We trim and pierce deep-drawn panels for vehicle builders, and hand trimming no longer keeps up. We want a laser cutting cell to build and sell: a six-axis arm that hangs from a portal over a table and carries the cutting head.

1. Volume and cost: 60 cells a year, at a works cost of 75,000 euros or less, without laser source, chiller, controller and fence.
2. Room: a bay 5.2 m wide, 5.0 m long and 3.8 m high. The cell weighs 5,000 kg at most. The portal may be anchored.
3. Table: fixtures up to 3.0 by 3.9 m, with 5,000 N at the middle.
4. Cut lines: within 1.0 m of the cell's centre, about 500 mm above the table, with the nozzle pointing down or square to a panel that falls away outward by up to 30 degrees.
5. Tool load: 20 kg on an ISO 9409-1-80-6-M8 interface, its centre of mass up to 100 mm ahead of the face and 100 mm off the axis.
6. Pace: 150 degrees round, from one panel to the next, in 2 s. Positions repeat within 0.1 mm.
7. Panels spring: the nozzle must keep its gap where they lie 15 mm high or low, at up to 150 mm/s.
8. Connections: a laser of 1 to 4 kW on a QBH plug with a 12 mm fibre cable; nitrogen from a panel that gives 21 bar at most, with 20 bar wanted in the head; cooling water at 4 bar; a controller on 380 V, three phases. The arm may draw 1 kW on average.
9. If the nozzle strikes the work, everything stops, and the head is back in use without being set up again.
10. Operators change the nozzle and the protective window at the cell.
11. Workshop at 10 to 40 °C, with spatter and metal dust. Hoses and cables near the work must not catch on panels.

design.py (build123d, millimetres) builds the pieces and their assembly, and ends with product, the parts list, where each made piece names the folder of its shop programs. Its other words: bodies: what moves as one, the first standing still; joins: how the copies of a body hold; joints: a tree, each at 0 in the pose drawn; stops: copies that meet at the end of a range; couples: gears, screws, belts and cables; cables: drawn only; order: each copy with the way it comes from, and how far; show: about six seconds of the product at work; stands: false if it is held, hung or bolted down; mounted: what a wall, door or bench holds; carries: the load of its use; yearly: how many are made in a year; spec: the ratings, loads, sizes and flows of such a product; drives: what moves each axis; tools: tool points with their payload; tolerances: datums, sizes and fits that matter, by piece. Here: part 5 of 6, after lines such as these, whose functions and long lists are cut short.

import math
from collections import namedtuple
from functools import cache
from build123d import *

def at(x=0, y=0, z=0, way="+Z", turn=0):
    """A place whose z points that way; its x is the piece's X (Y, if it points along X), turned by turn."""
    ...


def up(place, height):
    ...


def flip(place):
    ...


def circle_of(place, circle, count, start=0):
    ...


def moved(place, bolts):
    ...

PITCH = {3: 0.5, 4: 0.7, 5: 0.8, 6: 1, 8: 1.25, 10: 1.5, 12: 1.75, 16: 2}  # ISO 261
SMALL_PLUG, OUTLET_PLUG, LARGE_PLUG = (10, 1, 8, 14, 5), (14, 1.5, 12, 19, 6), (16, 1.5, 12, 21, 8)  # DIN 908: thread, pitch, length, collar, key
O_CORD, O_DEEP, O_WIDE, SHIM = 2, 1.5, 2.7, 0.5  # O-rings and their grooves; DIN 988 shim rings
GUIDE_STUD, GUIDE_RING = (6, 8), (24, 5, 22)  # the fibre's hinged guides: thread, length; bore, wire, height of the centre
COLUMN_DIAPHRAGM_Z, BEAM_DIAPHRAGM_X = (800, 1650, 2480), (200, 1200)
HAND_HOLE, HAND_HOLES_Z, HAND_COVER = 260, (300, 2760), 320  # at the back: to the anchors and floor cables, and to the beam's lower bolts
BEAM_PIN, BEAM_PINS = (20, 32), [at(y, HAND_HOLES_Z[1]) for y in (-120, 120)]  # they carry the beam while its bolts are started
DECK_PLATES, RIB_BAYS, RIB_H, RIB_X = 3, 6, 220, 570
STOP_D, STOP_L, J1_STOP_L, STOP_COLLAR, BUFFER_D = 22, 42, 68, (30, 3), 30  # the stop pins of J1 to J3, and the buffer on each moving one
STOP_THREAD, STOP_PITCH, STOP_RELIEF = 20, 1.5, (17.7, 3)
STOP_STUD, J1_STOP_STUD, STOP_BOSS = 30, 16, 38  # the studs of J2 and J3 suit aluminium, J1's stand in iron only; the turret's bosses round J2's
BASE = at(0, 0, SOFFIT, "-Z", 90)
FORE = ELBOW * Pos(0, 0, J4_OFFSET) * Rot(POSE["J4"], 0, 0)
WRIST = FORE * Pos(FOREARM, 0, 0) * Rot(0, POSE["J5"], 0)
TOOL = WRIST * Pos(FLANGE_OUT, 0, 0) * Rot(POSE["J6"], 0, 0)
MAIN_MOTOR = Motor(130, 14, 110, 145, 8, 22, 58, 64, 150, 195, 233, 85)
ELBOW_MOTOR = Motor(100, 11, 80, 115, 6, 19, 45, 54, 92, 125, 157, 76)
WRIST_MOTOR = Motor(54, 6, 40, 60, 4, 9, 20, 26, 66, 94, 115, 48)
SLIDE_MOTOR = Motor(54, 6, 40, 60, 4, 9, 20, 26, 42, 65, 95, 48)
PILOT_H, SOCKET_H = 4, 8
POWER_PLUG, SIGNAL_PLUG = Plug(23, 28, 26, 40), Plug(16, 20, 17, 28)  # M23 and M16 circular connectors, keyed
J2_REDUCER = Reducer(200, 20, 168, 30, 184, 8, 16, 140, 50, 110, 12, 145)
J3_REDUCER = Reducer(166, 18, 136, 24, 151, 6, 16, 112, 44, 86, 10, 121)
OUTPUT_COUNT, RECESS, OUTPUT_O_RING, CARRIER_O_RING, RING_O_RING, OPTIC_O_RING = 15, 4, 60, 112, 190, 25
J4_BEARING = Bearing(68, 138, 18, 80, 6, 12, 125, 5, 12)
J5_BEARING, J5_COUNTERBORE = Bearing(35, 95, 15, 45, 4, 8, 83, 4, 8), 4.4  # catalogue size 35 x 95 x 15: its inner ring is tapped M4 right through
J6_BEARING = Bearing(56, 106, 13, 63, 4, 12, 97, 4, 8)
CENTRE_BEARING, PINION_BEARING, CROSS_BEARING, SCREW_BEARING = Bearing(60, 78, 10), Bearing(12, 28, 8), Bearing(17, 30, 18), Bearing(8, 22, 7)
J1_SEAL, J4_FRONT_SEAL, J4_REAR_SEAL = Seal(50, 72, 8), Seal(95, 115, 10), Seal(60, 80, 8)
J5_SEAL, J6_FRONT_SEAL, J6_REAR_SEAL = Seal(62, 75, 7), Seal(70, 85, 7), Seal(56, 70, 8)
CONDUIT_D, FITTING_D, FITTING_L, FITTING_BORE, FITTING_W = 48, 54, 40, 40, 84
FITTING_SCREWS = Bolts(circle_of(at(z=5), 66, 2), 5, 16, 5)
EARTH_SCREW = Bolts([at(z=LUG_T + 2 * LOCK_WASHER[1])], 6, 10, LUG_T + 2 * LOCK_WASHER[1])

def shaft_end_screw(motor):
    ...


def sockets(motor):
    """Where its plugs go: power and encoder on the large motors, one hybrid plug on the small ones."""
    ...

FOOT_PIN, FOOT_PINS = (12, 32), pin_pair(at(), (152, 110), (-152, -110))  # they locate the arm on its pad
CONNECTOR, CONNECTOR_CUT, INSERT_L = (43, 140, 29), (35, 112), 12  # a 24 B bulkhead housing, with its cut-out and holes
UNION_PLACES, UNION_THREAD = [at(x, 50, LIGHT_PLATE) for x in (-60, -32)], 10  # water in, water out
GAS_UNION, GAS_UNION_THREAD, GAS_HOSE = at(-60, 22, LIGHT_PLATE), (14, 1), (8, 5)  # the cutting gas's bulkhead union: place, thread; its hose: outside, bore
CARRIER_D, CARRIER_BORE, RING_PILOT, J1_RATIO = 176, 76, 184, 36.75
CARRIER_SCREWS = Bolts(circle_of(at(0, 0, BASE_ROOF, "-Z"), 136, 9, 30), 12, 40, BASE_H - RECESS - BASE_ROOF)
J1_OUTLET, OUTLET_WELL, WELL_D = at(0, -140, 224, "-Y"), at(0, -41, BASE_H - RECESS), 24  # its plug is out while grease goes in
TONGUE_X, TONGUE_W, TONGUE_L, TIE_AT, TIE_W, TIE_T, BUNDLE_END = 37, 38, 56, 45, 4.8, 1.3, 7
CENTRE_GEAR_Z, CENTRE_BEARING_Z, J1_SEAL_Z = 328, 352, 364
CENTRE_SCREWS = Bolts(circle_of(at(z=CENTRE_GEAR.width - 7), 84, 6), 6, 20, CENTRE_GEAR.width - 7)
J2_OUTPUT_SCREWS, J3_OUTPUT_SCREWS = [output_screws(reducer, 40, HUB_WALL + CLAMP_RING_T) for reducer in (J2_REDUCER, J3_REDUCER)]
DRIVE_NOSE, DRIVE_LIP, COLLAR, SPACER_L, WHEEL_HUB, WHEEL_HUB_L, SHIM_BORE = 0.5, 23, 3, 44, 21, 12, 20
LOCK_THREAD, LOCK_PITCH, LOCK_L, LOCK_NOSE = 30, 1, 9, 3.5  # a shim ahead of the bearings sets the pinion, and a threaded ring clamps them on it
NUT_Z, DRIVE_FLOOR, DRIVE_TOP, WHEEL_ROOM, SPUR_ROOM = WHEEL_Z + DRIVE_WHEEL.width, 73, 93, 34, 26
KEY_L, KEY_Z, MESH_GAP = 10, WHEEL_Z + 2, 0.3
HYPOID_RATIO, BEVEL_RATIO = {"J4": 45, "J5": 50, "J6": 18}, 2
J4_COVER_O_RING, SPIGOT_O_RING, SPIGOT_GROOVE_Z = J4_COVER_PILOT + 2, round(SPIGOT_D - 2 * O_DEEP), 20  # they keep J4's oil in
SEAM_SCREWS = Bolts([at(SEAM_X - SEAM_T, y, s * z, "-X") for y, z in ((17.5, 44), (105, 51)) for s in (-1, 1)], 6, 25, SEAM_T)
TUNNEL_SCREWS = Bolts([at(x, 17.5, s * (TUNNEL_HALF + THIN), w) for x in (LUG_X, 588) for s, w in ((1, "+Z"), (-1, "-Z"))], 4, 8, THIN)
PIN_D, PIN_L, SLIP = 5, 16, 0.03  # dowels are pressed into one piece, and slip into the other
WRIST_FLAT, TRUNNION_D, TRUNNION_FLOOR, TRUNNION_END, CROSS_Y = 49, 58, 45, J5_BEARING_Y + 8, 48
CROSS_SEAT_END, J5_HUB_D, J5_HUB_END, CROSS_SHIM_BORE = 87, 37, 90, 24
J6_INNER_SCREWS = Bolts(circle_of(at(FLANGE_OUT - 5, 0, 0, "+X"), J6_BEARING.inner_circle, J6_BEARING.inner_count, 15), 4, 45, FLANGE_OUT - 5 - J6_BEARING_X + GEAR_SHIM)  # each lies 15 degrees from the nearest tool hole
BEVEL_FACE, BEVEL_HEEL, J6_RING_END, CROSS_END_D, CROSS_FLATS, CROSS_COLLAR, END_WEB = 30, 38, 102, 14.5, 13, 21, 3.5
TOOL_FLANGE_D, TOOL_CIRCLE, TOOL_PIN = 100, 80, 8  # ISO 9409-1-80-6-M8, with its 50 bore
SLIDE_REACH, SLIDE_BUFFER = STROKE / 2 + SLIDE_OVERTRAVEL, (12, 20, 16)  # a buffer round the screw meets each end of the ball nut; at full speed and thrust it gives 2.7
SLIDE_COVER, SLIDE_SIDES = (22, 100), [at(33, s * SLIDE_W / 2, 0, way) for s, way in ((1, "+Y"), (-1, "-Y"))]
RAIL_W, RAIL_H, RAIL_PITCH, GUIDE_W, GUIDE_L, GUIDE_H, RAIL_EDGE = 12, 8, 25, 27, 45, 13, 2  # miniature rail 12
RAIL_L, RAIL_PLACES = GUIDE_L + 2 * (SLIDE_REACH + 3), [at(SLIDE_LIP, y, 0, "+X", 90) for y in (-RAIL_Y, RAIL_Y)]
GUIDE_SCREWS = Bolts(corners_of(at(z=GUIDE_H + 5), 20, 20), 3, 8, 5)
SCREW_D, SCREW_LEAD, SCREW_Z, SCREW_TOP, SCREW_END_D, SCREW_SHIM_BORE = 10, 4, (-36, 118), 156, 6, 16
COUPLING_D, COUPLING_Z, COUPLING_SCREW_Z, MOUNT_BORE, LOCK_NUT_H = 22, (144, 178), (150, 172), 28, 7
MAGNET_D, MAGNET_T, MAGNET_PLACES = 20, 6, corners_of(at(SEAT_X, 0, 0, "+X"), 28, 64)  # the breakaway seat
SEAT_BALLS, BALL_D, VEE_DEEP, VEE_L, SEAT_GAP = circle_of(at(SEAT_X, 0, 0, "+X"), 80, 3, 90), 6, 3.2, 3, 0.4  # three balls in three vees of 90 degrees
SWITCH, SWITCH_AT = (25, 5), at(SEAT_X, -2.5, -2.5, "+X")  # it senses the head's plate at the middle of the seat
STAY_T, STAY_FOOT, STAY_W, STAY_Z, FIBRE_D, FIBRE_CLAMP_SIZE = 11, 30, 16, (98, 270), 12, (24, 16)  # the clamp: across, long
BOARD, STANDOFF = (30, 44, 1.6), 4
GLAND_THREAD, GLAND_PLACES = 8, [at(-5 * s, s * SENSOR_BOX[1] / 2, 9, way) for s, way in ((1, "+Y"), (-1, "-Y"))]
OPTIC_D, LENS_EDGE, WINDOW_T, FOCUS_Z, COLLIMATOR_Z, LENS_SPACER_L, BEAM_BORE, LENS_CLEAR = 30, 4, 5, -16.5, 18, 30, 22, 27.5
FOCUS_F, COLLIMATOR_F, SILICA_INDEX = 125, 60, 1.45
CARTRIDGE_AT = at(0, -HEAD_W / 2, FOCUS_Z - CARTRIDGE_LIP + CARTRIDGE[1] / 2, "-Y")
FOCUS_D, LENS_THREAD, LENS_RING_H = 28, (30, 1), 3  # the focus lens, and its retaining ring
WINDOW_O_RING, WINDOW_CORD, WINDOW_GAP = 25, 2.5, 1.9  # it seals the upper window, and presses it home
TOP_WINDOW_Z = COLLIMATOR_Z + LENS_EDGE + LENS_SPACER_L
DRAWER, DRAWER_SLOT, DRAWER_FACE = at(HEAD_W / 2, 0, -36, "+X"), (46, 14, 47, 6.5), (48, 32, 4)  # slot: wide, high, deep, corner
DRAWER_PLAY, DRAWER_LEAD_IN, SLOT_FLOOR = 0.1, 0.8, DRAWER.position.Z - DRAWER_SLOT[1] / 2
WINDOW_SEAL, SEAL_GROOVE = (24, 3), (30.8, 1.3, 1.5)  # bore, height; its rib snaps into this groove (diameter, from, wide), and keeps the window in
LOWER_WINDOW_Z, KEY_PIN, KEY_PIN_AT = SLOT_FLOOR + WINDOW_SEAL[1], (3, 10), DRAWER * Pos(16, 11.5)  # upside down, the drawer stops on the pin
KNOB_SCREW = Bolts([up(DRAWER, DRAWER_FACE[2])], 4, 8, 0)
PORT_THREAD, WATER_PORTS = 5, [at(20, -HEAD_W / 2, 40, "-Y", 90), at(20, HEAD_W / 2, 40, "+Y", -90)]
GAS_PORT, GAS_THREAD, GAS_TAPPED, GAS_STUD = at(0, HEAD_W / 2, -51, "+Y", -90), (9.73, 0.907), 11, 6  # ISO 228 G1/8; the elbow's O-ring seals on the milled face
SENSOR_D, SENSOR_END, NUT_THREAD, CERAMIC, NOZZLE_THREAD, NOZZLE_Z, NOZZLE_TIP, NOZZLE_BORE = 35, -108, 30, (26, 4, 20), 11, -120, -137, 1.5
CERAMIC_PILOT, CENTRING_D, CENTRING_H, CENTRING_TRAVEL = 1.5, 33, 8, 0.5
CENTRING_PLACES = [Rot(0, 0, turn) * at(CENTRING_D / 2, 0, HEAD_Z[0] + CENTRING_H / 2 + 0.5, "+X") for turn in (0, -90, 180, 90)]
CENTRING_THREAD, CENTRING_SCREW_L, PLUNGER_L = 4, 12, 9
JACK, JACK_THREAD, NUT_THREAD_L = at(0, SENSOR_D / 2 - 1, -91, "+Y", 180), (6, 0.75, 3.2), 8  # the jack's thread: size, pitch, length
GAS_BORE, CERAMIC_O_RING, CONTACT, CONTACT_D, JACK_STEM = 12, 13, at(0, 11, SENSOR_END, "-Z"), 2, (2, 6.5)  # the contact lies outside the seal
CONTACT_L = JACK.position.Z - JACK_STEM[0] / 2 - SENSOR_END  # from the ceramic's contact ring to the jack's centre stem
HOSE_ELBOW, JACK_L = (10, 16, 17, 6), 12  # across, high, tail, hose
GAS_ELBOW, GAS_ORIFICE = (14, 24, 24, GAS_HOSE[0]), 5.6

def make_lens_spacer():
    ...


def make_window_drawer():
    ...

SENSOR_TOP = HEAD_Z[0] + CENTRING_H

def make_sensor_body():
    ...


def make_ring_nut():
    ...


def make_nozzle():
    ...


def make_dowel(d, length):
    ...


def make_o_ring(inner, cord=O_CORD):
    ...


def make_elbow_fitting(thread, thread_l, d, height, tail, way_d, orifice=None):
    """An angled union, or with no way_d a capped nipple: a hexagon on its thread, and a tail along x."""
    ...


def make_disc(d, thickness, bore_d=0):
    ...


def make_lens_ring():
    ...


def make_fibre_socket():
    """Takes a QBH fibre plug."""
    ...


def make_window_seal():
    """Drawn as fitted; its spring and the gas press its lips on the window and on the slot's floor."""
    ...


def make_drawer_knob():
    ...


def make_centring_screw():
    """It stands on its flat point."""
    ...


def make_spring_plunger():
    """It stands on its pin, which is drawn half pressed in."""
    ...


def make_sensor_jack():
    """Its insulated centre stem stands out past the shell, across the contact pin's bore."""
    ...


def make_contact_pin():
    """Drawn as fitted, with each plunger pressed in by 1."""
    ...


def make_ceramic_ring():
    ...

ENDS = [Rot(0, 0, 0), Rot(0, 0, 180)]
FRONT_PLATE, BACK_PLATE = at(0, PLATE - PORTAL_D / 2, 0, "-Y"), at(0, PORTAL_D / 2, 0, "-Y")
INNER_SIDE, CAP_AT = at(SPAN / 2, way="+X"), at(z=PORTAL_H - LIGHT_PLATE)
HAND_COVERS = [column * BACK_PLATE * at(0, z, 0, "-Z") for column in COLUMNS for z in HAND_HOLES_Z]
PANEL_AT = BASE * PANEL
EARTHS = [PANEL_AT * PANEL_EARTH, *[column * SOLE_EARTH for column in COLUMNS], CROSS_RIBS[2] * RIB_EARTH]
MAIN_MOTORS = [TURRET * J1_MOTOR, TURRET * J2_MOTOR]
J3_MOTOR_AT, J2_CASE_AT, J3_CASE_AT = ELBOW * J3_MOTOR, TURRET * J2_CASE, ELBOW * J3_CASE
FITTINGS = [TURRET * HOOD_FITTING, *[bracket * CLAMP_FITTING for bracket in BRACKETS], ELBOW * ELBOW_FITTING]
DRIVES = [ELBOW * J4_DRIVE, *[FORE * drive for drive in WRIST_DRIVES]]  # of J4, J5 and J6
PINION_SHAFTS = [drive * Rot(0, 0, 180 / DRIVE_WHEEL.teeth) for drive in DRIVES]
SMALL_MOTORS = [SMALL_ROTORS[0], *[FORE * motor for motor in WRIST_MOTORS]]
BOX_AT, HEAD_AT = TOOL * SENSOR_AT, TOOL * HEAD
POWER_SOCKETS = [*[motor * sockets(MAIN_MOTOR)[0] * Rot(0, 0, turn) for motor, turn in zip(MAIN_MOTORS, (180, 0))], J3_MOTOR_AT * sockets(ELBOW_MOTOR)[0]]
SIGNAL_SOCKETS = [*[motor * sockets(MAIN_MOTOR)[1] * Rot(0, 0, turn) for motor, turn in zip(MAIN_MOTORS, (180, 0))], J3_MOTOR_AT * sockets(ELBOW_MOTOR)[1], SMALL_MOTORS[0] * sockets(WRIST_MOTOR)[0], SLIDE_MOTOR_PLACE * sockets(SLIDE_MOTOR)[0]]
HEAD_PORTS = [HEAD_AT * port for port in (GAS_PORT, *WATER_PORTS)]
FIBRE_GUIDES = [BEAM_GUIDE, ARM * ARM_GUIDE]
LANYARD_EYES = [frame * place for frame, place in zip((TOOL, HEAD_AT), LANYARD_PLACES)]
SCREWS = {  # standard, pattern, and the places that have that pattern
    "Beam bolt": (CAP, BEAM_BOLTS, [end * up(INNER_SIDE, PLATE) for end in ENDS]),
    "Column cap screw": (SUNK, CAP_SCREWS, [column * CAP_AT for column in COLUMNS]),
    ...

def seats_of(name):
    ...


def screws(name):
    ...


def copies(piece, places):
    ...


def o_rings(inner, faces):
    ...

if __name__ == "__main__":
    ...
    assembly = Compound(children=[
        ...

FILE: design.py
        up(HEAD_AT, FOCUS_Z + LENS_EDGE) * make_lens_ring(),  # Lens ring-1
        *screws("Focus clamp screw"),  # Focus clamp screw
        up(HEAD_AT, COLLIMATOR_Z + LENS_EDGE) * make_lens_spacer(),  # Lens spacer-1
        *copies(make_disc(OPTIC_D, WINDOW_T), [up(HEAD_AT, z) for z in (TOP_WINDOW_Z, LOWER_WINDOW_Z)]),  # Protective window
        up(HEAD_AT, TOP_WINDOW_Z + WINDOW_T + WINDOW_GAP / 2) * make_o_ring(WINDOW_O_RING, WINDOW_CORD),  # Window O-ring-1
        up(HEAD_AT, SLOT_FLOOR) * make_window_seal(),  # Window seal-1
        *o_rings(OPTIC_O_RING, [up(HEAD_AT, SENSOR_TOP + 0.05)]),  # Head O-ring
        HEAD_AT * make_fibre_socket(),  # Fibre socket-1
        *screws("Socket screw"),  # Socket screw
        HEAD_AT * make_window_drawer(),  # Window drawer-1
        *screws("Drawer screw"),  # Drawer screw
        HEAD_AT * KNOB_SCREW.seats[0] * make_drawer_knob(),  # Drawer knob-1
        HEAD_AT * up(KEY_PIN_AT, DRAWER_FACE[2] - KEY_PIN[1]) * make_dowel(*KEY_PIN),  # Key pin-1
        *copies(make_centring_screw(), [HEAD_AT * place for place in CENTRING_PLACES[:2]]),  # Centring screw
        *copies(make_spring_plunger(), [HEAD_AT * place for place in CENTRING_PLACES[2:]]),  # Spring plunger
        HEAD_PORTS[0] * make_elbow_fitting(GAS_THREAD[0], GAS_STUD, *GAS_ELBOW, GAS_ORIFICE),  # Gas elbow-1
        *copies(make_elbow_fitting(PORT_THREAD, 4, *HOSE_ELBOW), HEAD_PORTS[1:]),  # Hose elbow
        HEAD_AT * make_sensor_body(),  # Sensor body-1
        *screws("Sensor body screw"),  # Sensor body screw
        HEAD_AT * JACK * make_sensor_jack(),  # Sensor jack-1
        HEAD_AT * flip(CONTACT) * make_contact_pin(),  # Contact pin-1
        HEAD_AT * make_ceramic_ring(),  # Ceramic ring-1
        *o_rings(CERAMIC_O_RING, [up(HEAD_AT, SENSOR_END)]),  # Ceramic O-ring
        HEAD_AT * make_ring_nut(),  # Ring nut-1
        HEAD_AT * make_nozzle(),  # Nozzle-1
    ])


# ================================================================ the product
def spot(place):
    return [round(v, 3) for v in place.position]


def way(place):
    return [round(v, 6) for v in Plane(place).z_dir]

def thread(place, d, pitch, length, male=False):
    """A thread that runs down from place."""
    return {"male": male, "d": d, "pitch": pitch, "from": spot(place), "to": spot(up(place, -length))}


def threads_for(bolts, spare=1.6):
    return [thread(up(seat, -bolts.grip), bolts.size, PITCH[bolts.size], bolts.length - bolts.grip + spare * PITCH[bolts.size]) for seat in bolts.seats]


def made(material, finish, *names):
    return {name: {"folder": name.lower().replace(" ", "_"), "material": material, "finish": finish} for name in names}


def bought(name, finish, grams=None, material="steel", threads=None):
    return {"bought": name, "finish": finish, "material": material, **({"grams": grams} if grams else {}), **({"threads": threads} if threads else {})}


def servo(name, motor, rating, grams, skin="bright aluminium"):
    """The five parts of one bought servo motor."""
    plugs = [POWER_PLUG, SIGNAL_PLUG][-len(sockets(motor)):]
    on = ["encoder"] if motor == WRIST_MOTOR else ["housing", "brake"][-len(plugs):]
    threads = {part: [thread(up(socket, SOCKET_H), plug.thread, 1, SOCKET_H, True)] for part, socket, plug in zip(on, sockets(motor), plugs)}
    if POWER_PLUG in plugs:
        threads["rotor"] = threads_for(shaft_end_screw(motor))
    parts = (("housing", skin, "aluminium", 0.2), ("stator", "copper", "steel", 0.4), ("rotor", "bright steel", "steel", 0.2), ("brake", skin, "steel", 0.16), ("encoder", skin, "aluminium", 0.04))
    return {f"{name} {part}": bought(rating, finish, round(share * grams), material, threads.get(part)) for part, finish, material, share in parts}


def bearing(name, size, grams=None):
    return {f"{name} {ring} ring": {"bought": size} if size.startswith("BEARING") else bought(size, "bright steel", grams and grams // 2) for ring in ("inner", "outer")}


def lip_seal(seal):
    return bought("rotary shaft seal with dust lip, DIN 3760 AS, {} x {} x {}".format(*seal), "black rubber", material="rubber NBR")


def o_ring(inner, cord=O_CORD):
    return {"bought": f"ORING {inner}x{cord}"}


YELLOW, BLACK, WHITE, TABLE_BLACK, GREY, PALE = "#e3b912 paint", "#2a2a2b paint", "#eeeeee paint", "#303030 paint", "#8c8c8c paint", "#d6d6d6 paint"
STEEL, GEAR_STEEL, TOUGH_STEEL, BAR = "mild steel S235", "case-hardening steel 16MnCr5", "alloy steel 42CrMo4", "aluminium 6061-T6"
LIGHT_CASTING = "aluminium A356"  # the foundry heat-treats it to T6, which the routes leave out
J1_SET, J2_SET, J3_SET = f"hollow cycloidal reducer {J1_RATIO}:1, 980 N m", f"cycloidal reducer {J2_REDUCER.ratio}:1, 1225 N m", f"cycloidal reducer {J3_REDUCER.ratio}:1, 600 N m"
HYPOID_SETS = {axis: f"hypoid reducer set {ratio}:1, lapped pair" for axis, ratio in HYPOID_RATIO.items()}
BEVEL_SET, RAIL_SET, SCREW_SET = f"spiral bevel reducer set {BEVEL_RATIO}:1, lapped pair", "miniature profile rail MGN12 with block", f"ball screw {SCREW_D} x {SCREW_LEAD} with nut"
PINION_THREAD = [thread(at(z=NUT_Z + 5), 10, PITCH[10], 5.5, True)]
J5_SET = "bolted crossed roller bearing {} x {} x {}, static 22.3 kN".format(*J5_BEARING)
J5_RING_HOLES = circle_of(at(z=J5_BEARING.width), J5_BEARING.inner_circle, J5_BEARING.inner_count, 22.5)
pieces = {
    **made(STEEL, WHITE, "Column sole", "Column front", "Column back", "Column inner side", "Column outer side", "Column diaphragm", "Column rim", "Column cap", "Hand hole cover",
           "Beam face", "Beam top", "Beam bottom", "Arm pad", "Haunch plate", "Beam end", "Beam diaphragm"),
    **made(STEEL, TABLE_BLACK, "Deck plate", "End skirt", "Side skirt", "Cross rib", "Long rib", "Table leg", "Table foot"),
    **made("ductile iron", BLACK, "Base"),
    **made("ductile iron", YELLOW, "Turret"),
    **made(LIGHT_CASTING, YELLOW, "Upper arm", "Elbow housing", "Forearm", "Wrist gear case", "Wrist housing"),
    **made(STEEL, PALE, "Connector plate"),
    **made(STEEL, YELLOW, "Wrist side cover"),
    **made("steel DC01", "zinc steel", "Harness bracket"),
    **made("steel DC01", YELLOW, "Turret hood", "Arm cable cover", "Motor guard", "Cable tunnel", "Elbow cover"),
    **made("steel DC01", GREY, "Shoulder cover"),
    **made("steel DC01", PALE, "Conduit bracket"),
    **made("stainless steel 304", "bright steel", "J4 gear lid", "Wrist gear lid", "J4 ring shim", "J5 ring shim", "Bevel wheel shim", "Slide cover"),
    **made("rubber NBR", "black rubber", "Wrist bulkhead seal"),
    **made(GEAR_STEEL, "bright steel", "Centre gear", "J1 pinion", "Drive pinion", "Drive wheel"),
    **made("steel C45", "bright steel", "Cable tube", "J4 hub", "Inner spacer", "Outer spacer"),
    **made("steel C45", "blackened steel", "J2 clamp ring", "J3 clamp ring"),
    **made(TOUGH_STEEL, "blackened steel", "Tool flange"),
    **made(TOUGH_STEEL, "bright steel", "Cross shaft"),
    **made(TOUGH_STEEL, YELLOW, "Stop pin", "Long stop pin"),
    **made(BAR, YELLOW, "J4 rear cover", "J4 pinion housing", "Wrist lid", "J6 seal cap"),
    **made(BAR, "bright aluminium", "Wrist pinion housing", "Nut bracket"),
    **made(BAR, "clear anodised aluminium", "Head body", "Focus cartridge", "Window drawer"),
    **made(BAR, "black anodised", "Tool adapter", "Slide body", "Slide motor mount", "Carriage", "Fibre stay", "Sensor box", "Lens spacer"),
    **made(GEAR_STEEL, "blackened steel", "Head back plate"),
    **made("stainless steel 303", "bright steel", "Sensor body", "Ring nut"),
    **made("copper", "copper", "Nozzle"),
    **made("FR4", "green", "Sensor board"),
    **{name: {"bought": f"{standard} M{bolts.size}x{bolts.length}"} for name, (standard, bolts, _) in SCREWS.items()},
    **servo("Main motor", MAIN_MOTOR, "AC servo motor 2.5 kW, 400 V class, 12 N m at 11 A, 5000 rpm, with 16 N m brake and absolute encoder", 12500),
    **servo("Elbow motor", ELBOW_MOTOR, "AC servo motor 1.2 kW, 5 N m, 5000 rpm, with 8 N m brake and absolute encoder", 5600),
    **servo("Wrist motor", WRIST_MOTOR, "AC servo motor 300 W, 0.95 N m, 6000 rpm, with 1.3 N m brake and absolute encoder", 1400),
    **servo("Slide motor", SLIDE_MOTOR, "AC servo motor 100 W, 0.32 N m, 5000 rpm, with 0.4 N m brake and absolute encoder", 900, "black anodised"),
    "Power plug": bought("M23 angled power plug, keyed, 28 A", "nickel", 140, "zinc", [thread(at(z=SOCKET_H), POWER_PLUG.thread, 1, SOCKET_H)]),
    "Angled plug": bought("M16 angled plug, keyed, 9 A", "nickel", 50, "zinc", [thread(at(z=SOCKET_H), SIGNAL_PLUG.thread, 1, SOCKET_H)]),
    "Straight plug": bought("M16 straight plug, keyed, 9 A", "nickel", 40, "zinc", [thread(at(z=SOCKET_H), SIGNAL_PLUG.thread, 1, SOCKET_H)]),
    "J1 reducer carrier": bought(J1_SET, "bright steel", 10500, threads=threads_for(CARRIER_SCREWS)),
    "J1 reducer case": bought(J1_SET, "bright steel", 7800),
    "J1 reducer input": bought(J1_SET, "bright steel", 2000, threads=threads_for(moved(at(z=CENTRE_GEAR_Z), CENTRE_SCREWS))),
    "J2 reducer case": bought(J2_SET, YELLOW, 3600),
    "J2 reducer output": bought(J2_SET, YELLOW, 9400, threads=threads_for(J2_OUTPUT_SCREWS)),
    "J2 reducer input": bought(J2_SET, "bright steel", 420),
    "J3 reducer case": bought(J3_SET, YELLOW, 2100),
    "J3 reducer output": bought(J3_SET, YELLOW, 5100, threads=threads_for(J3_OUTPUT_SCREWS)),
    "J3 reducer input": bought(J3_SET, "bright steel", 280),
    # A gear maker cuts, hardens and laps the hypoid and bevel pairs to order; their teeth are not drawn
    "J4 hypoid pinion": bought(HYPOID_SETS["J4"], "bright steel", 115, threads=PINION_THREAD),
    "J4 ring gear": bought(HYPOID_SETS["J4"], "bright steel", 780),
    "J5 hypoid pinion": bought(HYPOID_SETS["J5"], "bright steel", 90, threads=PINION_THREAD),
    "J5 ring gear": bought(HYPOID_SETS["J5"], "bright steel", 315),
    "J6 hypoid pinion": bought(HYPOID_SETS["J6"], "bright steel", 90, threads=PINION_THREAD),
    "J6 ring gear": bought(HYPOID_SETS["J6"], "bright steel", 325),
    "Bevel pinion": bought(BEVEL_SET, "bright steel", 70),
    "Bevel wheel": bought(BEVEL_SET, "bright steel", 690, threads=threads_for(J6_INNER_SCREWS)),
    # J5's is a catalogue size; those of J4 and J6 are the bearing maker's, made to order for the hollow wrist
    **bearing("J4 bearing", "crossed roller bearing, bolted, {} x {} x {}".format(*J4_BEARING), 1460),
    "J5 bearing outer ring": bought(J5_SET, "bright steel", 371),
    "J5 bearing inner ring": bought(J5_SET, "bright steel", 249, threads=[thread(hole, J5_BEARING.inner_screw, PITCH[J5_BEARING.inner_screw], J5_BEARING.width) for hole in J5_RING_HOLES]),
    **bearing("J6 bearing", "crossed roller bearing, bolted, {} x {} x {}".format(*J6_BEARING), 580),
    **bearing("Centre bearing", "ball bearing 6812, {} x {} x {}".format(*CENTRE_BEARING), 106),
    **bearing("Pinion bearing", "angular contact ball bearing 7001, {} x {} x {}".format(*PINION_BEARING)),
    **bearing("Cross bearing", "needle roller and angular contact ball bearing NKIA 5903, {} x {} x {}".format(*CROSS_BEARING)),
    **bearing("Screw bearing", "angular contact ball bearing 708, {} x {} x {}, greased, matched back to back with preload".format(*SCREW_BEARING)),
    **{name: lip_seal(seal) for name, seal in (("J1 seal", J1_SEAL), ("J4 front seal", J4_FRONT_SEAL), ("J4 rear seal", J4_REAR_SEAL), ("J5 seal", J5_SEAL), ("J6 front seal", J6_FRONT_SEAL), ("J6 rear seal", J6_REAR_SEAL))},
    **{name + " O-ring": o_ring(inner) for name, inner in (("Carrier", CARRIER_O_RING), ("J1 case", RING_O_RING), ("J2 case", J2_REDUCER.body + 1), ("J3 case", J3_REDUCER.body + 1), ("Output", OUTPUT_O_RING),
                                                          ("Main motor", MAIN_MOTOR.pilot + 2), ("Elbow motor", ELBOW_MOTOR.pilot + 2), ("Wrist motor", WRIST_MOTOR.pilot + 2), ("Head", OPTIC_O_RING),
                                                          ("J4 cover", J4_COVER_O_RING), ("Spigot", SPIGOT_O_RING), ("Ceramic", CERAMIC_O_RING))},
    "Window O-ring": o_ring(WINDOW_O_RING, WINDOW_CORD),
    "Lens ring": bought("lens retaining ring M{} x {}".format(*LENS_THREAD), "black anodised", material="aluminium", threads=[thread(at(z=LENS_RING_H), *LENS_THREAD, LENS_RING_H, True)]),
    "Pinion shim": bought(f"shim ring {SHIM_BORE} x {PINION_BEARING.od} x {SHIM}, steel, DIN 988", "bright steel"),
    "Wear sleeve": bought(f"hardened and ground seal sleeve {TRUNNION_D} x {J5_SEAL.shaft}", "bright steel"),
    "Lock ring": bought(f"slotted bearing lock ring, outside thread M{LOCK_THREAD} x {LOCK_PITCH}", "blackened steel", threads=[thread(at(z=LOCK_L), LOCK_THREAD, LOCK_PITCH, LOCK_L - LOCK_NOSE, True)]),
    "Cross shaft shim": bought(f"shim ring 15 x {CROSS_COLLAR} x {SHIM}, steel, DIN 988, picked to set the backlash", "bright steel"),
    "Cross bearing shim": bought(f"bearing shim ring {CROSS_SHIM_BORE} x {CROSS_BEARING.od} x {SHIM}, steel, picked to leave no end play", "bright steel"),
    "Screw bearing shim": bought(f"shim ring {SCREW_SHIM_BORE} x {SCREW_BEARING.od} x {SHIM}, steel, DIN 988, picked so that the mount clamps the outer rings", "bright steel"),
    **{name: bought(f"polyurethane bush {STOP_D} x {BUFFER_D} x {length - STOP_COLLAR[1] - 1}, 90 Shore A", "black rubber", material="TPU") for name, length in (("Stop buffer", STOP_L), ("Long stop buffer", J1_STOP_L))},
    "Key": bought(f"DIN 6885 parallel key 4 x 4 x {KEY_L}", "bright steel"),
    "Pinion nut": {"bought": "ISO4035 M10"},
    "Clinch nut": {"bought": f"CLINCH M{FITTING_SCREWS.size}"},
    "Ring terminal": bought(f"bare ring terminal 6 mm2, M{EARTH_SCREW.size}", "tin", 2.1, "copper, tinned"),
    "Earth lock washer": bought(f"serrated lock washer DIN 6798 A for M{EARTH_SCREW.size}", "zinc steel", material="spring steel"),
    "Cable tie": bought(f"harness tie, heat-stabilised PA66, {TIE_W} wide", "black plastic", 1.5, "PA66"),
    "Dowel": bought(f"DIN 7979 dowel pin with internal thread, {PIN_D} m6 x {PIN_L}", "bright steel"),
    "Flange dowel": {"bought": f"ISO2338 {TOOL_PIN}x20"},
    "Diamond pin": bought(f"diamond locating pin with internal thread, {PIN_D} m6 x {PIN_L}, head g6", "bright steel"),
    "Foot dowel": bought("ISO 8734 dowel pin {} m6 x {}".format(*FOOT_PIN), "bright steel"),
    "Foot diamond pin": bought("diamond locating pin with internal thread, {} m6 x {}, head g6".format(*FOOT_PIN), "bright steel"),
    "Beam dowel": bought("ISO 8734 dowel pin {} m6 x {}".format(*BEAM_PIN), "bright steel"),
    "Key pin": {"bought": "ISO2338 {}x{}".format(*KEY_PIN)},
    "Seat ball": bought(f"bearing ball {BALL_D} mm, hardened, ISO 3290", "bright steel"),
    "Seat switch": bought("inductive proximity switch {1} x {1} x {0}, 0.8 mm, 24 V, normally open, with lead".format(*SWITCH), "nickel", 4, "brass"),
    "Lanyard eye": bought("swaged eye for M4 on a 2 mm stainless catch wire", "bright steel", material="stainless steel"),
    "Fibre guide": bought(f"hinged cable guide ring, bore {GUIDE_RING[0]}, on an M{GUIDE_STUD[0]} stud", "black plastic", 12, "PA6", [thread(at(), GUIDE_STUD[0], PITCH[GUIDE_STUD[0]], GUIDE_STUD[1], True)]),
    "Fibre clamp": bought(f"hinged cable clamp with rubber liner, for {FIBRE_D} mm, on an M{GUIDE_STUD[0]} stud", "black plastic", 14, "PA6", [thread(at(), GUIDE_STUD[0], PITCH[GUIDE_STUD[0]], GUIDE_STUD[1], True)]),
    "Window seal": {**bought(f"spring-energised face seal {WINDOW_SEAL[0]} x {OPTIC_D} x {WINDOW_SEAL[1]} with retaining rib, PTFE", "white plastic", 2, "PTFE"), "flexible": True},
    "Drawer knob": bought(f"DIN 464 knurled thumb screw M{KNOB_SCREW.size} x {KNOB_SCREW.length}", "bright steel", threads=[thread(at(), KNOB_SCREW.size, PITCH[KNOB_SCREW.size], KNOB_SCREW.length, True)]),
    "Centring screw": bought(f"ISO 4026 set screw M{CENTRING_THREAD} x {CENTRING_SCREW_L}", "blackened steel", threads=[thread(at(z=CENTRING_SCREW_L), CENTRING_THREAD, PITCH[CENTRING_THREAD], CENTRING_SCREW_L, True)]),
    "Spring plunger": bought(f"spring plunger M{CENTRING_THREAD} x {PLUNGER_L}, 1.5 stroke, 20 N", "blackened steel", threads=[thread(at(z=0.8 + PLUNGER_L), CENTRING_THREAD, PITCH[CENTRING_THREAD], PLUNGER_L, True)]),
    "Grease plug": bought("DIN 908 screw plug M10 x 1", "zinc steel", threads=[thread(at(), *SMALL_PLUG[:3], True)]),
    "Outlet plug": bought("DIN 908 screw plug M14 x 1.5", "blackened steel", threads=[thread(at(), *OUTLET_PLUG[:3], True)]),
    "Hub plug": bought("DIN 908 screw plug M16 x 1.5", YELLOW, threads=[thread(at(), *LARGE_PLUG[:3], True)]),
    "Sight glass": bought("oil sight glass M16 x 1.5", "nickel", 25, "brass", [thread(at(), *LARGE_PLUG[:2], 6, True)]),
    "Oil nipple": bought("angled oil filling nipple M16 x 1.5, with check valve and cap", "nickel", 70, "brass", [thread(at(), *LARGE_PLUG[:2], 6, True)]),
    "Eye bolt": bought("DIN 580 eye bolt M8", "zinc steel", threads=[thread(at(), 8, PITCH[8], 13, True)]),
    "Conduit fitting": bought(f"flanged conduit fitting NW{CONDUIT_D} with strain-relief insert", "#dcdcdc plastic", 45, "PA6"),
    "Base connector": bought("multipole connector 24 B, bulkhead housing with two levers and six keyed modules: 8 contacts of 40 A and 16 of 16 A, 400 V, and 72 of 4 A, 50 V", "grey paint", 420, "aluminium"),
    "Battery box": bought("battery box with fuse and two 3.6 V primary lithium AA cells, for the encoders", "black plastic", 110, "ABS"),
    "Bulkhead union": bought("push-in union M10 x 1 for 6 mm water hose, 10 bar", "nickel", 18, "brass", [thread(at(), UNION_THREAD, 1, INSERT_L, True)]),
    "Gas union": bought("all-metal high-pressure push-in bulkhead union M{} x {} for {} mm hose, FKM seals, 30 bar".format(*GAS_UNION_THREAD, GAS_HOSE[0]), "nickel", 45, "brass", [thread(at(), *GAS_UNION_THREAD, INSERT_L, True)]),
    "Rail": bought(RAIL_SET, "bright steel", 55),
    "Guide block": bought(RAIL_SET, "bright steel", 54, threads=threads_for(GUIDE_SCREWS, 2)),
    "Ball screw": bought(SCREW_SET, "bright steel", 100, threads=[thread(at(z=SCREW_Z[1] + 2 * SCREW_BEARING.width + LOCK_NUT_H + 1), SCREW_BEARING.bore, 1, LOCK_NUT_H + 2, True)]),
    "Ball nut": bought(SCREW_SET, "bright steel", 140),
    "Lock nut": bought("bearing lock nut M8 x 1", "blackened steel", threads=[thread(at(z=LOCK_NUT_H), SCREW_BEARING.bore, 1, LOCK_NUT_H)]),
    "Slide buffer": bought("polyurethane bush {} x {} x {}, 95 Shore A".format(*SLIDE_BUFFER), "black rubber", material="TPU"),
    "Coupling": bought(f"bellows coupling with clamp hubs, {SCREW_END_D} and {SLIDE_MOTOR.shaft} mm, 2 N m", "bright aluminium", 25, "aluminium"),
    "Magnet": {"bought": f"MAGNET {MAGNET_D}x{MAGNET_T}"},
    "Board spacer": bought(f"spacer sleeve 3.2 x 5 x {STANDOFF}", "nickel", material="brass"),
    "Cable gland": bought("cable gland M8", "nickel", 8, "brass", [thread(at(), GLAND_THREAD, PITCH[GLAND_THREAD], 6, True)]),
    "Focus lens": bought(f"fused silica lens {FOCUS_D} mm, f {FOCUS_F}, coated for 1070 nm", "clear", 6, "glass"),
    "Collimating lens": bought(f"fused silica lens {OPTIC_D} mm, f {COLLIMATOR_F}, coated for 1070 nm", "clear", 8, "glass"),
    "Protective window": bought(f"fused silica window {OPTIC_D} x {WINDOW_T}", "clear", 8, "glass"),
    "Fibre socket": bought("QBH fibre socket, 4 kW", "bright steel", 270, "stainless steel"),
    "Hose elbow": bought("push-in elbow M5 for 6 mm water hose, 10 bar", "nickel", 10, "brass", [thread(at(), PORT_THREAD, PITCH[PORT_THREAD], 4, True)]),
    "Gas elbow": bought(f"all-metal high-pressure push-in swivel elbow G1/8 for {GAS_HOSE[0]} mm hose, bore {GAS_ORIFICE}, FKM seals, 30 bar", "nickel", 32, "brass", [thread(at(), *GAS_THREAD, GAS_STUD, True)]),
    "Sensor jack": bought("triaxial screw-in jack M6 x 0.75 with extended centre contact", "nickel", 5, "brass", [thread(at(), *JACK_THREAD, True)]),
    "Contact pin": bought(f"double-ended spring contact probe in an insulating sleeve, {CONTACT_D} x {CONTACT_L + 2:g} free", "brass", material="brass"),
    "Ceramic ring": bought("ceramic nozzle holder M11 with contact ring", "white plastic", 14, "ceramic", [thread(at(0, 0, NOZZLE_Z, "-Z"), NOZZLE_THREAD, 0.75, 8)]),
}
pieces["Sensor body"]["threads"] = [thread(at(0, 0, SENSOR_END - CERAMIC_PILOT, "-Z"), NUT_THREAD, 1, NUT_THREAD_L + CERAMIC_PILOT, True)]
pieces["Stop pin"]["threads"], pieces["Long stop pin"]["threads"] = [[thread(at(z=-STOP_RELIEF[1]), STOP_THREAD, STOP_PITCH, stud - STOP_RELIEF[1], True)] for stud in (STOP_STUD, J1_STOP_STUD)]
pieces["Nozzle"]["threads"] = [thread(at(z=NOZZLE_Z + 6), NOZZLE_THREAD, 0.75, 4.5, True)]
pieces["Ring nut"]["threads"] = [thread(at(z=SENSOR_END + NUT_THREAD_L - 1), NUT_THREAD, 1, NUT_THREAD_L)]

# ---------------------------------------------------------------- order of assembly; each step also says which body its copies ride on
bodies = {"frame": []}


def lot(name, count=1, index=0):
    """The names of one lot of a piece's copies."""
    return [f"{name}-{index * count + k + 1}" for k in range(count)]


def put(place, travel, **riders):
    """A step that comes down onto place."""
    for body, names in riders.items():
        bodies.setdefault(body, []).extend(name for name in names if name[0] != "@")
    return {"put": [name for names in riders.values() for name in names], "from": way(place), "travel": travel}


def group(name, steps, place, travel):
    return [{"group": name, "steps": steps}, put(place, travel, frame=["@" + name])]


def drive_in(body, name, index=0, count=None, before=()):
    """Screws of one lot; before: the moves that bring them in front of their holes, from there outward."""
    _, bolts, _ = SCREWS[name]
    count = count or len(bolts.seats)
    seat = seats_of(name)[index * count]
    step = put(seat, bolts.length + 2, **{body: lot(name, count, index)})
    return {**step, "path": [move(seat, bolts.length + 2), *before]} if before else step


def move(place, distance):
    return [round(distance * v, 3) for v in way(place)]


def rings(name, index, place, travel, outer, inner):
    return put(place, travel, **{outer: lot(name + " outer ring", 1, index), inner: lot(name + " inner ring", 1, index)})


def motor_parts(name, index, body, rotor):
    return {body: [f"{name} {part}-{index + 1}" for part in ("housing", "stator", "brake", "encoder")], rotor: lot(name + " rotor", 1, index)}


def motor_steps(name, index, place, body, rotor, pinion=()):
    """The motor takes its O-ring and pinion on the bench, and goes in with them."""
    bench = [put(place, 0, **motor_parts(name, index, body, rotor)), put(flip(place), 70, **{body: lot(name + " O-ring", 1, index)})]
    return group(f"{name} {index + 1}", bench + [put(flip(place), 30, **{rotor: [gear]}) for gear in pinion], place, 75)


def pinion_steps(index, body, shaft):
    """One hypoid pinion with its bearings and spur wheel."""
    place, axis = DRIVES[index], f"J{index + 4}"
    cartridge = [
        put(place, 0, **{shaft: [f"{axis} hypoid pinion-1"]}),
        rings("Pinion bearing", 2 * index, place, 95, body, shaft),
        put(place, 90, **{shaft: lot("Inner spacer", 1, index)}),
        put(place, 90, **{body: lot("Outer spacer", 1, index)}),
        rings("Pinion bearing", 2 * index + 1, place, 40, body, shaft),
        put(PINION_SHAFTS[index] * at(way="+X"), 15, **{shaft: lot("Key", 1, index)}),
    ]
    shim, ring = put(place, 100, **{body: lot("Pinion shim", 1, index)}), put(place, 35, **{body: lot("Lock ring", 1, index)})
    return [shim, *group(f"{axis} pinion", cartridge, place, 130), ring, put(place, 35, **{shaft: lot("Drive wheel", 1, index)}), put(place, 15, **{shaft: lot("Pinion nut", 1, index)})]


def column_steps(k):
    one, ahead = (lambda name: lot(name, 1, k)), FRONT_PLATE
    return [
        put(ahead, 0, frame=one("Column back")),
        put(ahead, 600, frame=one("Column inner side") + one("Column outer side")),
        put(ahead, 600, frame=one("Column sole") + lot("Column diaphragm", len(COLUMN_DIAPHRAGM_Z), k) + one("Column rim")),
        put(ahead, 50, frame=one("Column front")),
    ]


def with_nuts(name, index, body, nuts):
    """A sheet-metal piece takes the nuts of its conduit fitting on the bench."""
    return [put(FITTINGS[index], 0, **{body: [name]}), put(flip(FITTINGS[index]), 5, **{body: nuts})]


def earth_steps(index, before=()):
    place, (under, over) = EARTHS[index], lot("Earth lock washer", 2, index)
    stack = [{**put(place, 12, frame=[name]), "path": [move(place, 12), *before]} for name in (under, f"Ring terminal-{index + 1}", over)]
    return [*stack, drive_in("frame", "Earth screw", index, before=before)]


def fitting_steps(index, body):
    return [put(FITTINGS[index], 20, **{body: lot("Conduit fitting", 1, index)}), drive_in(body, "Fitting screw", index)]


UP, DOWN, TO_TOOL, TO_FOREARM, TO_WRIST, TO_LID = at(), at(way="-Z"), TOOL * at(way="+X"), FORE * at(way="+X"), WRIST * at(way="+X"), FORE * at(way="+Y")
beam_steps = [
    put(FRONT_PLATE, 0, frame=["Beam face-1"]),
    put(FRONT_PLATE, 600, frame=["Beam top-1", "Beam bottom-1"]),
    put(DOWN, 60, frame=["Arm pad-1"]),
    put(FRONT_PLATE, 600, frame=lot("Beam diaphragm", 4) + lot("Beam end", 2)),
    put(FRONT_PLATE, 600, frame=lot("Haunch plate", 2)),
    put(FRONT_PLATE, 50, frame=["Beam face-2"]),
    *[put(end * INNER_SIDE, 40, frame=lot("Beam dowel", 2, k)) for k, end in enumerate(ENDS)],
    put(DOWN, 30, frame=["Foot dowel-1", "Foot diamond pin-1", "Fibre guide-1"]),
]
table_steps = [
    *[put(DOWN, 30, frame=[plate]) for plate in lot("Deck plate", DECK_PLATES)],
    put(DOWN, 300, frame=lot("End skirt", 2)),
    *[put(DOWN, 300, frame=[f"Side skirt-{k}", f"Side skirt-{k + 2}"]) for k in (1, 2)],
    put(DOWN, 300, frame=lot("Cross rib", RIB_BAYS - 1)),
    put(DOWN, 300, frame=lot("Long rib", 2 * RIB_BAYS)),
    put(DOWN, 300, frame=lot("Table leg", 4)),
    put(DOWN, 30, frame=lot("Table foot", 4)),
    *earth_steps(3, [move(EARTHS[3], 20), move(DOWN, 400)]),
]
j1_steps = [
    put(BASE, 0, frame=["J1 reducer carrier-1"], turret=["J1 reducer case-1"], j1_input=["J1 reducer input-1"]),
    put(BASE, 60, turret=["J1 case O-ring-1"]),
    put(flip(BASE), 20, frame=["Carrier O-ring-1"]),
    put(BASE, 45, j1_input=["Centre gear-1"]),
    drive_in("j1_input", "Centre gear screw"),
    rings("Centre bearing", 0, BASE, 20, "turret", "j1_input"),
    *group("turret", [put(BASE, 0, turret=["Turret-1"]), put(flip(BASE), 70, turret=["J1 seal-1"]), put(flip(BASE), 25, turret=["Long stop pin-2"]), put(flip(BASE), 70, turret=["Long stop buffer-1"])], BASE, 130),
    drive_in("turret", "J1 case screw"),
]
j2_steps = [
    put(J2_CASE_AT, 0, turret=["J2 reducer case-1"], upper_arm=["J2 reducer output-1"], j2_rotor=["J2 reducer input-1"]),
    put(flip(J2_CASE_AT), 60, turret=["J2 case O-ring-1"]),
    put(J2_CASE_AT, 15, upper_arm=["Output O-ring-1"]),
]
j3_steps = [
    put(J3_CASE_AT, 0, elbow=["J3 reducer case-1"], upper_arm=["J3 reducer output-1"], j3_rotor=["J3 reducer input-1"]),
    put(flip(J3_CASE_AT), 60, elbow=["J3 case O-ring-1"]),
    put(J3_CASE_AT, 15, upper_arm=["Output O-ring-2"]),
]
j4_drive_steps = [
    put(DRIVES[0], 0, elbow=["J4 pinion housing-1"]),
    {**put(flip(DRIVES[0]), 25, elbow=["Spigot O-ring-1"]), "in_place": "opened"},  # it is stretched over the spigot
    *pinion_steps(0, "elbow", "j4_pinion"),
    put(DRIVES[0], 15, elbow=["J4 gear lid-1"]),
    *motor_steps("Wrist motor", 0, SMALL_MOTORS[0], "elbow", "j4_rotor", ["Drive pinion-1"]),
    drive_in("elbow", "J4 motor screw"),
]
wrist_drive_steps = [
    put(DRIVES[1], 0, forearm=["Wrist pinion housing-1"]),
    *pinion_steps(1, "forearm", "j5_pinion"),
    *pinion_steps(2, "forearm", "j6_pinion"),
    put(DRIVES[1], 15, forearm=["Wrist gear lid-1"]),
    *motor_steps("Wrist motor", 1, SMALL_MOTORS[1], "forearm", "j5_rotor", ["Drive pinion-2"]),
    *motor_steps("Wrist motor", 2, SMALL_MOTORS[2], "forearm", "j6_rotor", ["Drive pinion-3"]),
    drive_in("forearm", "Wrist motor screw"),
    put(DRIVES[1], 15, forearm=lot("Straight plug", 2)),
]
cross_steps = [  # its bearings come apart: each ring is pressed by itself
    put(TO_LID, 0, cross_shaft=["Cross shaft-1"]),
    put(flip(TO_LID), 35, cross_shaft=["Cross bearing inner ring-1"]),
    put(TO_LID, 35, cross_shaft=["Cross bearing inner ring-2"]),
]
j5_ring_steps = [put(TO_LID, 0, wrist=["J5 ring gear-1"]), *[put(flip(TO_LID), 25, wrist=[name]) for name in ("Cross bearing shim-1", "Cross bearing outer ring-2")]]

wrist_steps = [
    put(TO_WRIST, 0, wrist=["Wrist housing-1"]),
    put(TO_LID, 35, wrist=["Wear sleeve-1"]),
    put(flip(TO_WRIST), 15, wrist=["J6 rear seal-1"]),
    put(TO_LID, 25, wrist=["Cross bearing outer ring-1"]),
]
j6_steps = [  # the flange's tube closes the way to the trunnion's screws, and so follows them
    *[put(flip(TO_LID), 110, cross_shaft=[name]) for name in ("Cross shaft shim-1", "Bevel pinion-1")],
    drive_in("cross_shaft", "Cross shaft screw", 0, 1),
    put(TO_WRIST, 65, flange=["Bevel wheel-1"]),
    put(TO_WRIST, 20, flange=["Bevel wheel shim-1"]),
    rings("J6 bearing", 0, TO_WRIST, 20, "wrist", "flange"),
    *group("seal cap", [put(TO_WRIST, 0, wrist=["J6 seal cap-1"]), put(flip(TO_WRIST), 20, wrist=["J6 front seal-1"])], TO_WRIST, 15),
    drive_in("wrist", "J6 bearing screw"),
    put(TO_WRIST, 135, flange=["Tool flange-1"]),
    drive_in("flange", "J6 wheel screw"),
    put(flip(TO_LID), 10, wrist=["Wrist side cover-1"]),
    drive_in("wrist", "Side cover screw"),
    put(flip(TO_LID), 12, wrist=["Grease plug-6"]),
]
wrist_unit_steps = [
    put(TO_LID, 0, forearm=["Wrist gear case-1"]),
    put(TO_LID, 70, forearm=["J5 seal-1"]),
    rings("J5 bearing", 0, TO_LID, 60, "forearm", "wrist"),
    drive_in("forearm", "J5 bearing screw"),
    *group("wrist", wrist_steps, flip(TO_LID), 100),
    drive_in("wrist", "Trunnion screw with thread lock", before=[move(TO_LID, -100)]),
    *group("cross shaft", cross_steps, TO_LID, 85),
    put(TO_LID, 45, wrist=["J5 ring shim-1"]),
    *group("J5 ring", j5_ring_steps, TO_LID, 45),
    drive_in("wrist", "J5 ring screw"),
    *j6_steps,
    *group("wrist drive", wrist_drive_steps, flip(TO_FOREARM), 260),
    put(flip(TO_LID), 25, forearm=["Dowel-2", "Diamond pin-2"]),
    drive_in("forearm", "Pinion housing screw"),
    *[put(TO_LID, 40, cross_shaft=[name]) for name in ("Cross shaft shim-2", "J6 ring gear-1")],
    drive_in("cross_shaft", "Cross shaft screw", 1, 1),
    put(TO_LID, 50, forearm=["Wrist bulkhead seal-1"]),
    put(TO_LID, 25, forearm=["Wrist lid-1"]),
    drive_in("forearm", "Lid screw"),
    put(TO_LID, 12, forearm=["Grease plug-4", "Grease plug-5"]),
    put(flip(TO_FOREARM), 15, forearm=["Dowel-1", "Diamond pin-1"]),
]
elbow_steps = [
    put(TO_FOREARM, 0, elbow=["Elbow housing-1"]),
    rings("J4 bearing", 0, flip(TO_FOREARM), 120, "elbow", "forearm"),
    drive_in("elbow", "J4 bearing screw", before=[move(TO_FOREARM, -110)]),
    put(TO_FOREARM, 20, elbow=["J4 front seal-1"]),
    put(TO_FOREARM, 150, forearm=["J4 hub-1"]),
    put(TO_FOREARM, 20, forearm=["Forearm-1"]),
    *[put(flip(TO_FOREARM), 110, forearm=[name]) for name in ("J4 ring shim-1", "J4 ring gear-1")],
    drive_in("forearm", "J4 ring screw"),
    *group("rear cover", [put(TO_FOREARM, 0, elbow=["J4 rear cover-1"]), put(TO_FOREARM, 15, elbow=["J4 rear seal-1", "J4 cover O-ring-1"])], flip(TO_FOREARM), 25),
    drive_in("elbow", "J4 cover screw"),
    put(flip(TO_FOREARM), 12, elbow=["Grease plug-7"]),
    *group("J4 drive", j4_drive_steps, DRIVES[0], 95),
    drive_in("elbow", "J4 housing screw"),
    put(SIGNAL_SOCKETS[3], 12, elbow=["Angled plug-4"]),
    put(J3_MOTOR_AT, 15, elbow=["Sight glass-1", "Oil nipple-1", "Grease plug-3"]),
    put(J3_CASE_AT, 40, elbow=["Stop pin-4", "Stop pin-5"]),
    *fitting_steps(3, "elbow"),
    *group("J3 reducer", j3_steps, J3_CASE_AT, 60),
    drive_in("elbow", "J3 case screw"),
    *motor_steps("Elbow motor", 0, J3_MOTOR_AT, "elbow", "j3_rotor"),
    drive_in("elbow", "Elbow motor screw"),
    drive_in("j3_rotor", "Input gear screw", 1),
    put(POWER_SOCKETS[2], 12, elbow=["Power plug-3", "Angled plug-3"]),
    put(TO_FOREARM, 130, elbow=["Motor guard-1"]),
    drive_in("elbow", "Guard screw"),
]
upper_arm_steps = [
    put(J2_CASE_AT, 0, upper_arm=["Upper arm-1"]),
    put(flip(J2_CASE_AT), 40, upper_arm=["Stop pin-3", "Stop pin-6", "Eye bolt-1"]),
    put(flip(J2_CASE_AT), 45, upper_arm=lot("Stop buffer", 2)),
    put(FIBRE_GUIDES[1], 12, upper_arm=["Fibre guide-2"]),
]
panel_steps = [
    *group("connector plate", [put(PANEL_AT, 0, frame=["Connector plate-1"]), *earth_steps(0)], PANEL_AT, 20),
    drive_in("frame", "Connector plate screw"),
    put(PANEL_AT, 25, frame=["Base connector-1", "Battery box-1", "Gas union-1", *lot("Bulkhead union", 2)]),
    drive_in("frame", "Connector screw"),
    drive_in("frame", "Battery box screw"),
]
arm_steps = [
    put(BASE, 0, frame=["Base-1"]),
    put(BASE, 25, frame=["Long stop pin-1"]),
    put(BASE * J1_OUTLET, 20, frame=["Outlet plug-1"]),
    *group("J1", j1_steps, BASE, 60),
    drive_in("frame", "J1 carrier screw"),
    put(flip(BASE), 390, frame=["Cable tube-1"]),
    put(flip(BASE), 220, frame=["Harness bracket-1"]),
    drive_in("frame", "Cable tube screw"),
    {**put(flip(BASE), 20, frame=["Cable tie-1"]), "in_place": "tied"},
    *panel_steps,
    *group("J2 reducer", j2_steps, J2_CASE_AT, 60),
    drive_in("turret", "J2 case screw"),
    put(J2_CASE_AT, 40, turret=["Stop pin-1", "Stop pin-2", "Grease plug-1"]),
    put(MAIN_MOTORS[1], 15, turret=["Grease plug-2"]),
    *motor_steps("Main motor", 1, MAIN_MOTORS[1], "turret", "j2_rotor"),
    drive_in("turret", "Main motor screw", 1),
    drive_in("j2_rotor", "Input gear screw", 0),
    put(POWER_SOCKETS[1], 12, turret=["Power plug-2", "Angled plug-2"]),
    *motor_steps("Main motor", 0, MAIN_MOTORS[0], "turret", "j1_rotor", ["J1 pinion-1"]),
    drive_in("turret", "Main motor screw", 0),
    put(POWER_SOCKETS[0], 12, turret=["Power plug-1", "Angled plug-1"]),
    *group("hood", with_nuts("Turret hood-1", 0, "turret", ["Clinch nut-5"]), J2_CASE_AT, 80),
    drive_in("turret", "Hood screw"),
    *fitting_steps(0, "turret"),
    *group("upper arm", upper_arm_steps, J2_CASE_AT, 60),
    put(J2_CASE_AT, 80, upper_arm=["J2 clamp ring-1"]),
    drive_in("upper_arm", "J2 output screw"),
    *group("elbow", elbow_steps, J3_MOTOR_AT, 30),
    put(J2_CASE_AT, 80, upper_arm=["J3 clamp ring-1"]),
    drive_in("upper_arm", "J3 output screw"),
    put(J2_CASE_AT, 70, upper_arm=["Shoulder cover-1", "Elbow cover-1"]),
    put(J2_CASE_AT, 20, upper_arm=["Hub plug-1", "Hub plug-2"]),
    *[step for k in (1, 2) for step in group(f"conduit bracket {k}", with_nuts(f"Conduit bracket-{k}", k, "upper_arm", lot("Clinch nut", 2, k - 1)), J2_CASE_AT, 20)],
    drive_in("upper_arm", "Bracket screw with thread lock", 0, 4),
    *fitting_steps(1, "upper_arm"),
    *fitting_steps(2, "upper_arm"),
    put(J2_CASE_AT, 40, upper_arm=["Arm cable cover-1"]),
    drive_in("upper_arm", "Cable cover screw"),
    *group("wrist unit", wrist_unit_steps, TO_FOREARM, 30),
    *[drive_in("forearm", "Seam screw", k, 1, [move(FORE, math.copysign(40, seat.position.Z))]) for k, seat in enumerate(SEAM_SCREWS.seats)],
    put(flip(TO_LID), 90, forearm=["Cable tunnel-1"]),
    *[drive_in("forearm", "Tunnel screw with thread lock", k, 1) for k in range(len(TUNNEL_SCREWS.seats))],
]
slide_steps = [
    put(TO_TOOL, 0, flange=["Slide body-1"]),
    put(flip(TO_TOOL), 15, flange=["Dowel-3", "Diamond pin-3"]),
    put(TO_TOOL, 20, flange=lot("Rail", 2)),
    drive_in("flange", "Rail screw", 0, 8),
    put(TO_TOOL, 40, flange=lot("Slide buffer", 2)),
    *group("ball nut", [put(TOOL, 0, carriage=["Nut bracket-1"]), put(flip(TOOL), 30, carriage=["Ball nut-1"]), drive_in("carriage", "Ball nut screw")], TO_TOOL, 60),
    put(TOOL, 175, slide_screw=["Ball screw-1"]),  # it is screwed into the nut, off the sleeve that holds the balls
    {**put(TOOL, 66, carriage=lot("Guide block", 2)), "path": [move(TOOL, (RAIL_L + GUIDE_L) / 2 + 0.5), move(TO_TOOL, 20)]},
    *[rings("Screw bearing", k, TOOL, 45, "flange", "slide_screw") for k in (0, 1)],
    put(TOOL, 30, slide_screw=["Lock nut-1"]),
    *[put(TOOL, 35, flange=[name]) for name in ("Screw bearing shim-1", "Slide motor mount-1")],
    put(TOOL, 50, slide_screw=["Coupling-1"]),
    put(TOOL, 30, **motor_parts("Slide motor", 0, "flange", "slide_screw")),
    drive_in("flange", "Slide motor screw"),
    put(SIGNAL_SOCKETS[4], 12, flange=["Angled plug-5"]),
    *[put(TOOL * side, 10, flange=[f"Slide cover-{k + 1}"]) for k, side in enumerate(SLIDE_SIDES)],
    *[drive_in("flange", "Slide cover screw", k) for k in range(len(SLIDE_SIDES))],
    put(TO_TOOL, 20, carriage=["Carriage-1"]),
    drive_in("carriage", "Guide screw", 0, 8),
    drive_in("carriage", "Nut bracket screw"),
    put(TO_TOOL, 15, carriage=[*lot("Magnet", 4), *lot("Seat ball", 3), *lot("Board spacer", 2), "Seat switch-1"]),
    put(TO_TOOL, 15, carriage=["Fibre stay-1"]),
    drive_in("carriage", "Stay screw with thread lock"),
    put(TO_TOOL, 12, carriage=["Fibre clamp-1"]),
    put(TO_TOOL, 15, carriage=["Sensor board-1"]),
    drive_in("carriage", "Board screw"),
    put(TO_TOOL, 25, carriage=["Sensor box-1"]),
    drive_in("carriage", "Sensor box screw"),
    *[put(BOX_AT * gland, 10, carriage=lot("Cable gland", 1, k)) for k, gland in enumerate(GLAND_PLACES)],
]
head_steps = [
    put(TOOL, 0, carriage=["Head body-1"]),
    put(flip(TO_TOOL), 10, carriage=["Head back plate-1"]),
    drive_in("carriage", "Back plate screw"),
    *[put(TOOL, 90, carriage=[name]) for name in ("Collimating lens-1", "Lens spacer-1", "Protective window-1", "Window O-ring-1", "Fibre socket-1")],
    drive_in("carriage", "Socket screw"),
    *group("cartridge", [put(TOOL, 20, cartridge=[name]) for name in ("Focus cartridge-1", "Focus lens-1", "Lens ring-1")], HEAD_AT * CARTRIDGE_AT, 55),
    drive_in("carriage", "Focus clamp screw"),
    put(TO_TOOL, 12, carriage=["Key pin-1"]),
    *group("drawer", [*[put(flip(TOOL), 20, carriage=[name]) for name in ("Window drawer-1", "Protective window-2", "Window seal-1")], put(TO_TOOL, 12, carriage=["Drawer knob-1"])], TO_TOOL, 55),
    drive_in("carriage", "Drawer screw"),
    *[put(port, 10, carriage=lot("Hose elbow", 1, k)) for k, port in enumerate(HEAD_PORTS[1:])],
    *group("sensor", [put(TOOL, 0, carriage=["Sensor body-1"]), put(TOOL, 10, carriage=["Head O-ring-1"])], flip(TOOL), 15),
    *[put(HEAD_AT * place, 15, carriage=[name]) for place, name in zip(CENTRING_PLACES, [*lot("Centring screw", 2), *lot("Spring plunger", 2)])],
    drive_in("carriage", "Sensor body screw"),
    put(HEAD_PORTS[0], 10, carriage=["Gas elbow-1"]),
    put(HEAD_AT * JACK, 10, carriage=["Sensor jack-1"]),
    put(flip(TOOL), 20, carriage=["Contact pin-1"]),
    *group("ceramic", [put(TOOL, 0, carriage=["Ceramic ring-1"]), put(TOOL, 10, carriage=["Ceramic O-ring-1"])], flip(TOOL), 25),
    *[put(flip(TOOL), 25, carriage=[name]) for name in ("Ring nut-1", "Nozzle-1")],
]
order = [
    *group("right column", column_steps(0), UP, 100),
    # The beam hangs in slings while the columns are drawn up to it; they are anchored and grouted when its bolts are tight.
    *group("beam", beam_steps, flip(INNER_SIDE), 60),
    *group("left column", column_steps(1), flip(INNER_SIDE), 60),
    *[drive_in("frame", "Beam bolt", k, 4, [[x * 150, y * 100, 0], move(UP, 900)]) for k, (x, y) in enumerate(((1, 1), (1, -1), (-1, -1), (-1, 1)))],
    *[step for k in (1, 2) for step in earth_steps(k, [move(UP, HAND_HOLES_Z[0] - 30), move(HAND_COVERS[0], 200)])],
    put(UP, 30, frame=lot("Column cap", 2)),
    drive_in("frame", "Column cap screw", 0, 8),
    put(HAND_COVERS[0], 20, frame=lot("Hand hole cover", len(HAND_COVERS))),
    drive_in("frame", "Hand hole screw", 0, 4 * len(HAND_COVERS)),
    *group("arm", arm_steps, DOWN, 100),
    *[drive_in("frame", "Foot bolt", k, 1, [[0, 2 * seat.position.Y, 0]]) for k, seat in enumerate(seats_of("Foot bolt"))],
    *group("table", table_steps, FRONT_PLATE, 2600),
    put(TO_TOOL, 25, flange=["Flange dowel-1"]),
    put(TO_TOOL, 25, flange=["Tool adapter-1"]),
    drive_in("flange", "Adapter screw with thread lock"),
    *group("slide", slide_steps, TO_TOOL, 30),
    drive_in("flange", "Slide screw"),
    *group("head", head_steps, TO_TOOL, 30),
    put(LANYARD_EYES[0], 10, carriage=lot("Lanyard eye", 2)),
    drive_in("carriage", "Lanyard screw with thread lock", 0, 2),
]


# ---------------------------------------------------------------- joins
def join(kind, first, others):
    return [[first, other, kind] for other in others]


def pairs(kind, firsts, others):
    return [[first, other, kind] for first, other in zip(firsts, others)]


BEAM_INSIDE = ["Beam top-1", "Beam bottom-1", *lot("Haunch plate", 2), *lot("Beam end", 2), *lot("Beam diaphragm", 4)]
joins = [
    *[weld for k in (0, 1) for plate in ("Column front", "Column back") for weld in join("weld", f"{plate}-{k + 1}", [f"{name}-{k + 1}" for name in ("Column inner side", "Column outer side", "Column sole", "Column rim")])],
    *[weld for k in (0, 1) for plate in ("Column back", "Column inner side", "Column outer side") for weld in join("weld", f"{plate}-{k + 1}", lot("Column diaphragm", len(COLUMN_DIAPHRAGM_Z), k))],
    *join("weld", "Beam face-1", BEAM_INSIDE),
    *join("weld", "Beam face-2", BEAM_INSIDE[:6]),
    *join("weld", "Beam top-1", BEAM_INSIDE[4:]),
    *join("weld", "Beam bottom-1", ["Arm pad-1", *lot("Beam diaphragm", 4)]),
    *join("weld", "Arm pad-1", ["Beam diaphragm-1", "Beam diaphragm-3"]),
    *join("weld", "Deck plate-1", ["Deck plate-2", "End skirt-1", "Side skirt-1", "Side skirt-4", "Cross rib-1", "Cross rib-2", *lot("Long rib", 4), "Table leg-2", "Table leg-4"]),
    *join("weld", "Deck plate-2", ["Deck plate-3", *lot("Side skirt", 4), "Cross rib-3", *lot("Long rib", 4, 1)]),
    *join("weld", "Deck plate-3", ["End skirt-2", "Side skirt-2", "Side skirt-3", "Cross rib-4", "Cross rib-5", *lot("Long rib", 4, 2), "Table leg-1", "Table leg-3"]),
    *pairs("weld", lot("Table leg", 4), lot("Table foot", 4)),
    *pairs("weld", lot("Table leg", 4), ["Side skirt-2", "Side skirt-1", "Side skirt-3", "Side skirt-4"]),
    *pairs("weld", lot("Table leg", 4), ["End skirt-2", "End skirt-1"] * 2),
    # Skirts and ribs make one grid: the halves of each side skirt are butt-welded right through, and each rib is welded at both ends.
    *pairs("weld", ["Side skirt-1", "Side skirt-3"], ["Side skirt-2", "Side skirt-4"]),
    *[weld for k in range(RIB_BAYS - 1) for weld in join("weld", f"Cross rib-{k + 1}", lot("Long rib", 2, k) + lot("Long rib", 2, k + 1))],
    *[weld for skirts, ribs in (((1, 4), (1, 2, 3)), ((2, 3), (3, 4, 5))) for k in skirts for weld in join("weld", f"Side skirt-{k}", [f"Cross rib-{n}" for n in ribs])],
    *join("weld", "End skirt-1", lot("Long rib", 2)),
    *join("weld", "End skirt-2", lot("Long rib", 2, RIB_BAYS - 1)),
    *[fit for k in (0, 1) for fit in join("press", f"Beam end-{k + 1}", lot("Beam dowel", 2, k))],
    *join("press", "Arm pad-1", ["Foot dowel-1", "Foot diamond pin-1"]),
    *pairs("press", ["Long stop pin-2", "Stop pin-3", "Stop pin-6"], ["Long stop buffer-1", *lot("Stop buffer", 2)]),
    *pairs("press", ["Conduit bracket-1"] * 2 + ["Conduit bracket-2"] * 2 + ["Turret hood-1"], lot("Clinch nut", 5)),
    *join("tie", "Cable tie-1", ["Harness bracket-1"]),
    # Seals and bearing rings are drawn at their nominal sizes; a turning ring is tight on k5, a standing one a push fit in J7
    *join("press", "Turret-1", ["J1 seal-1"]),
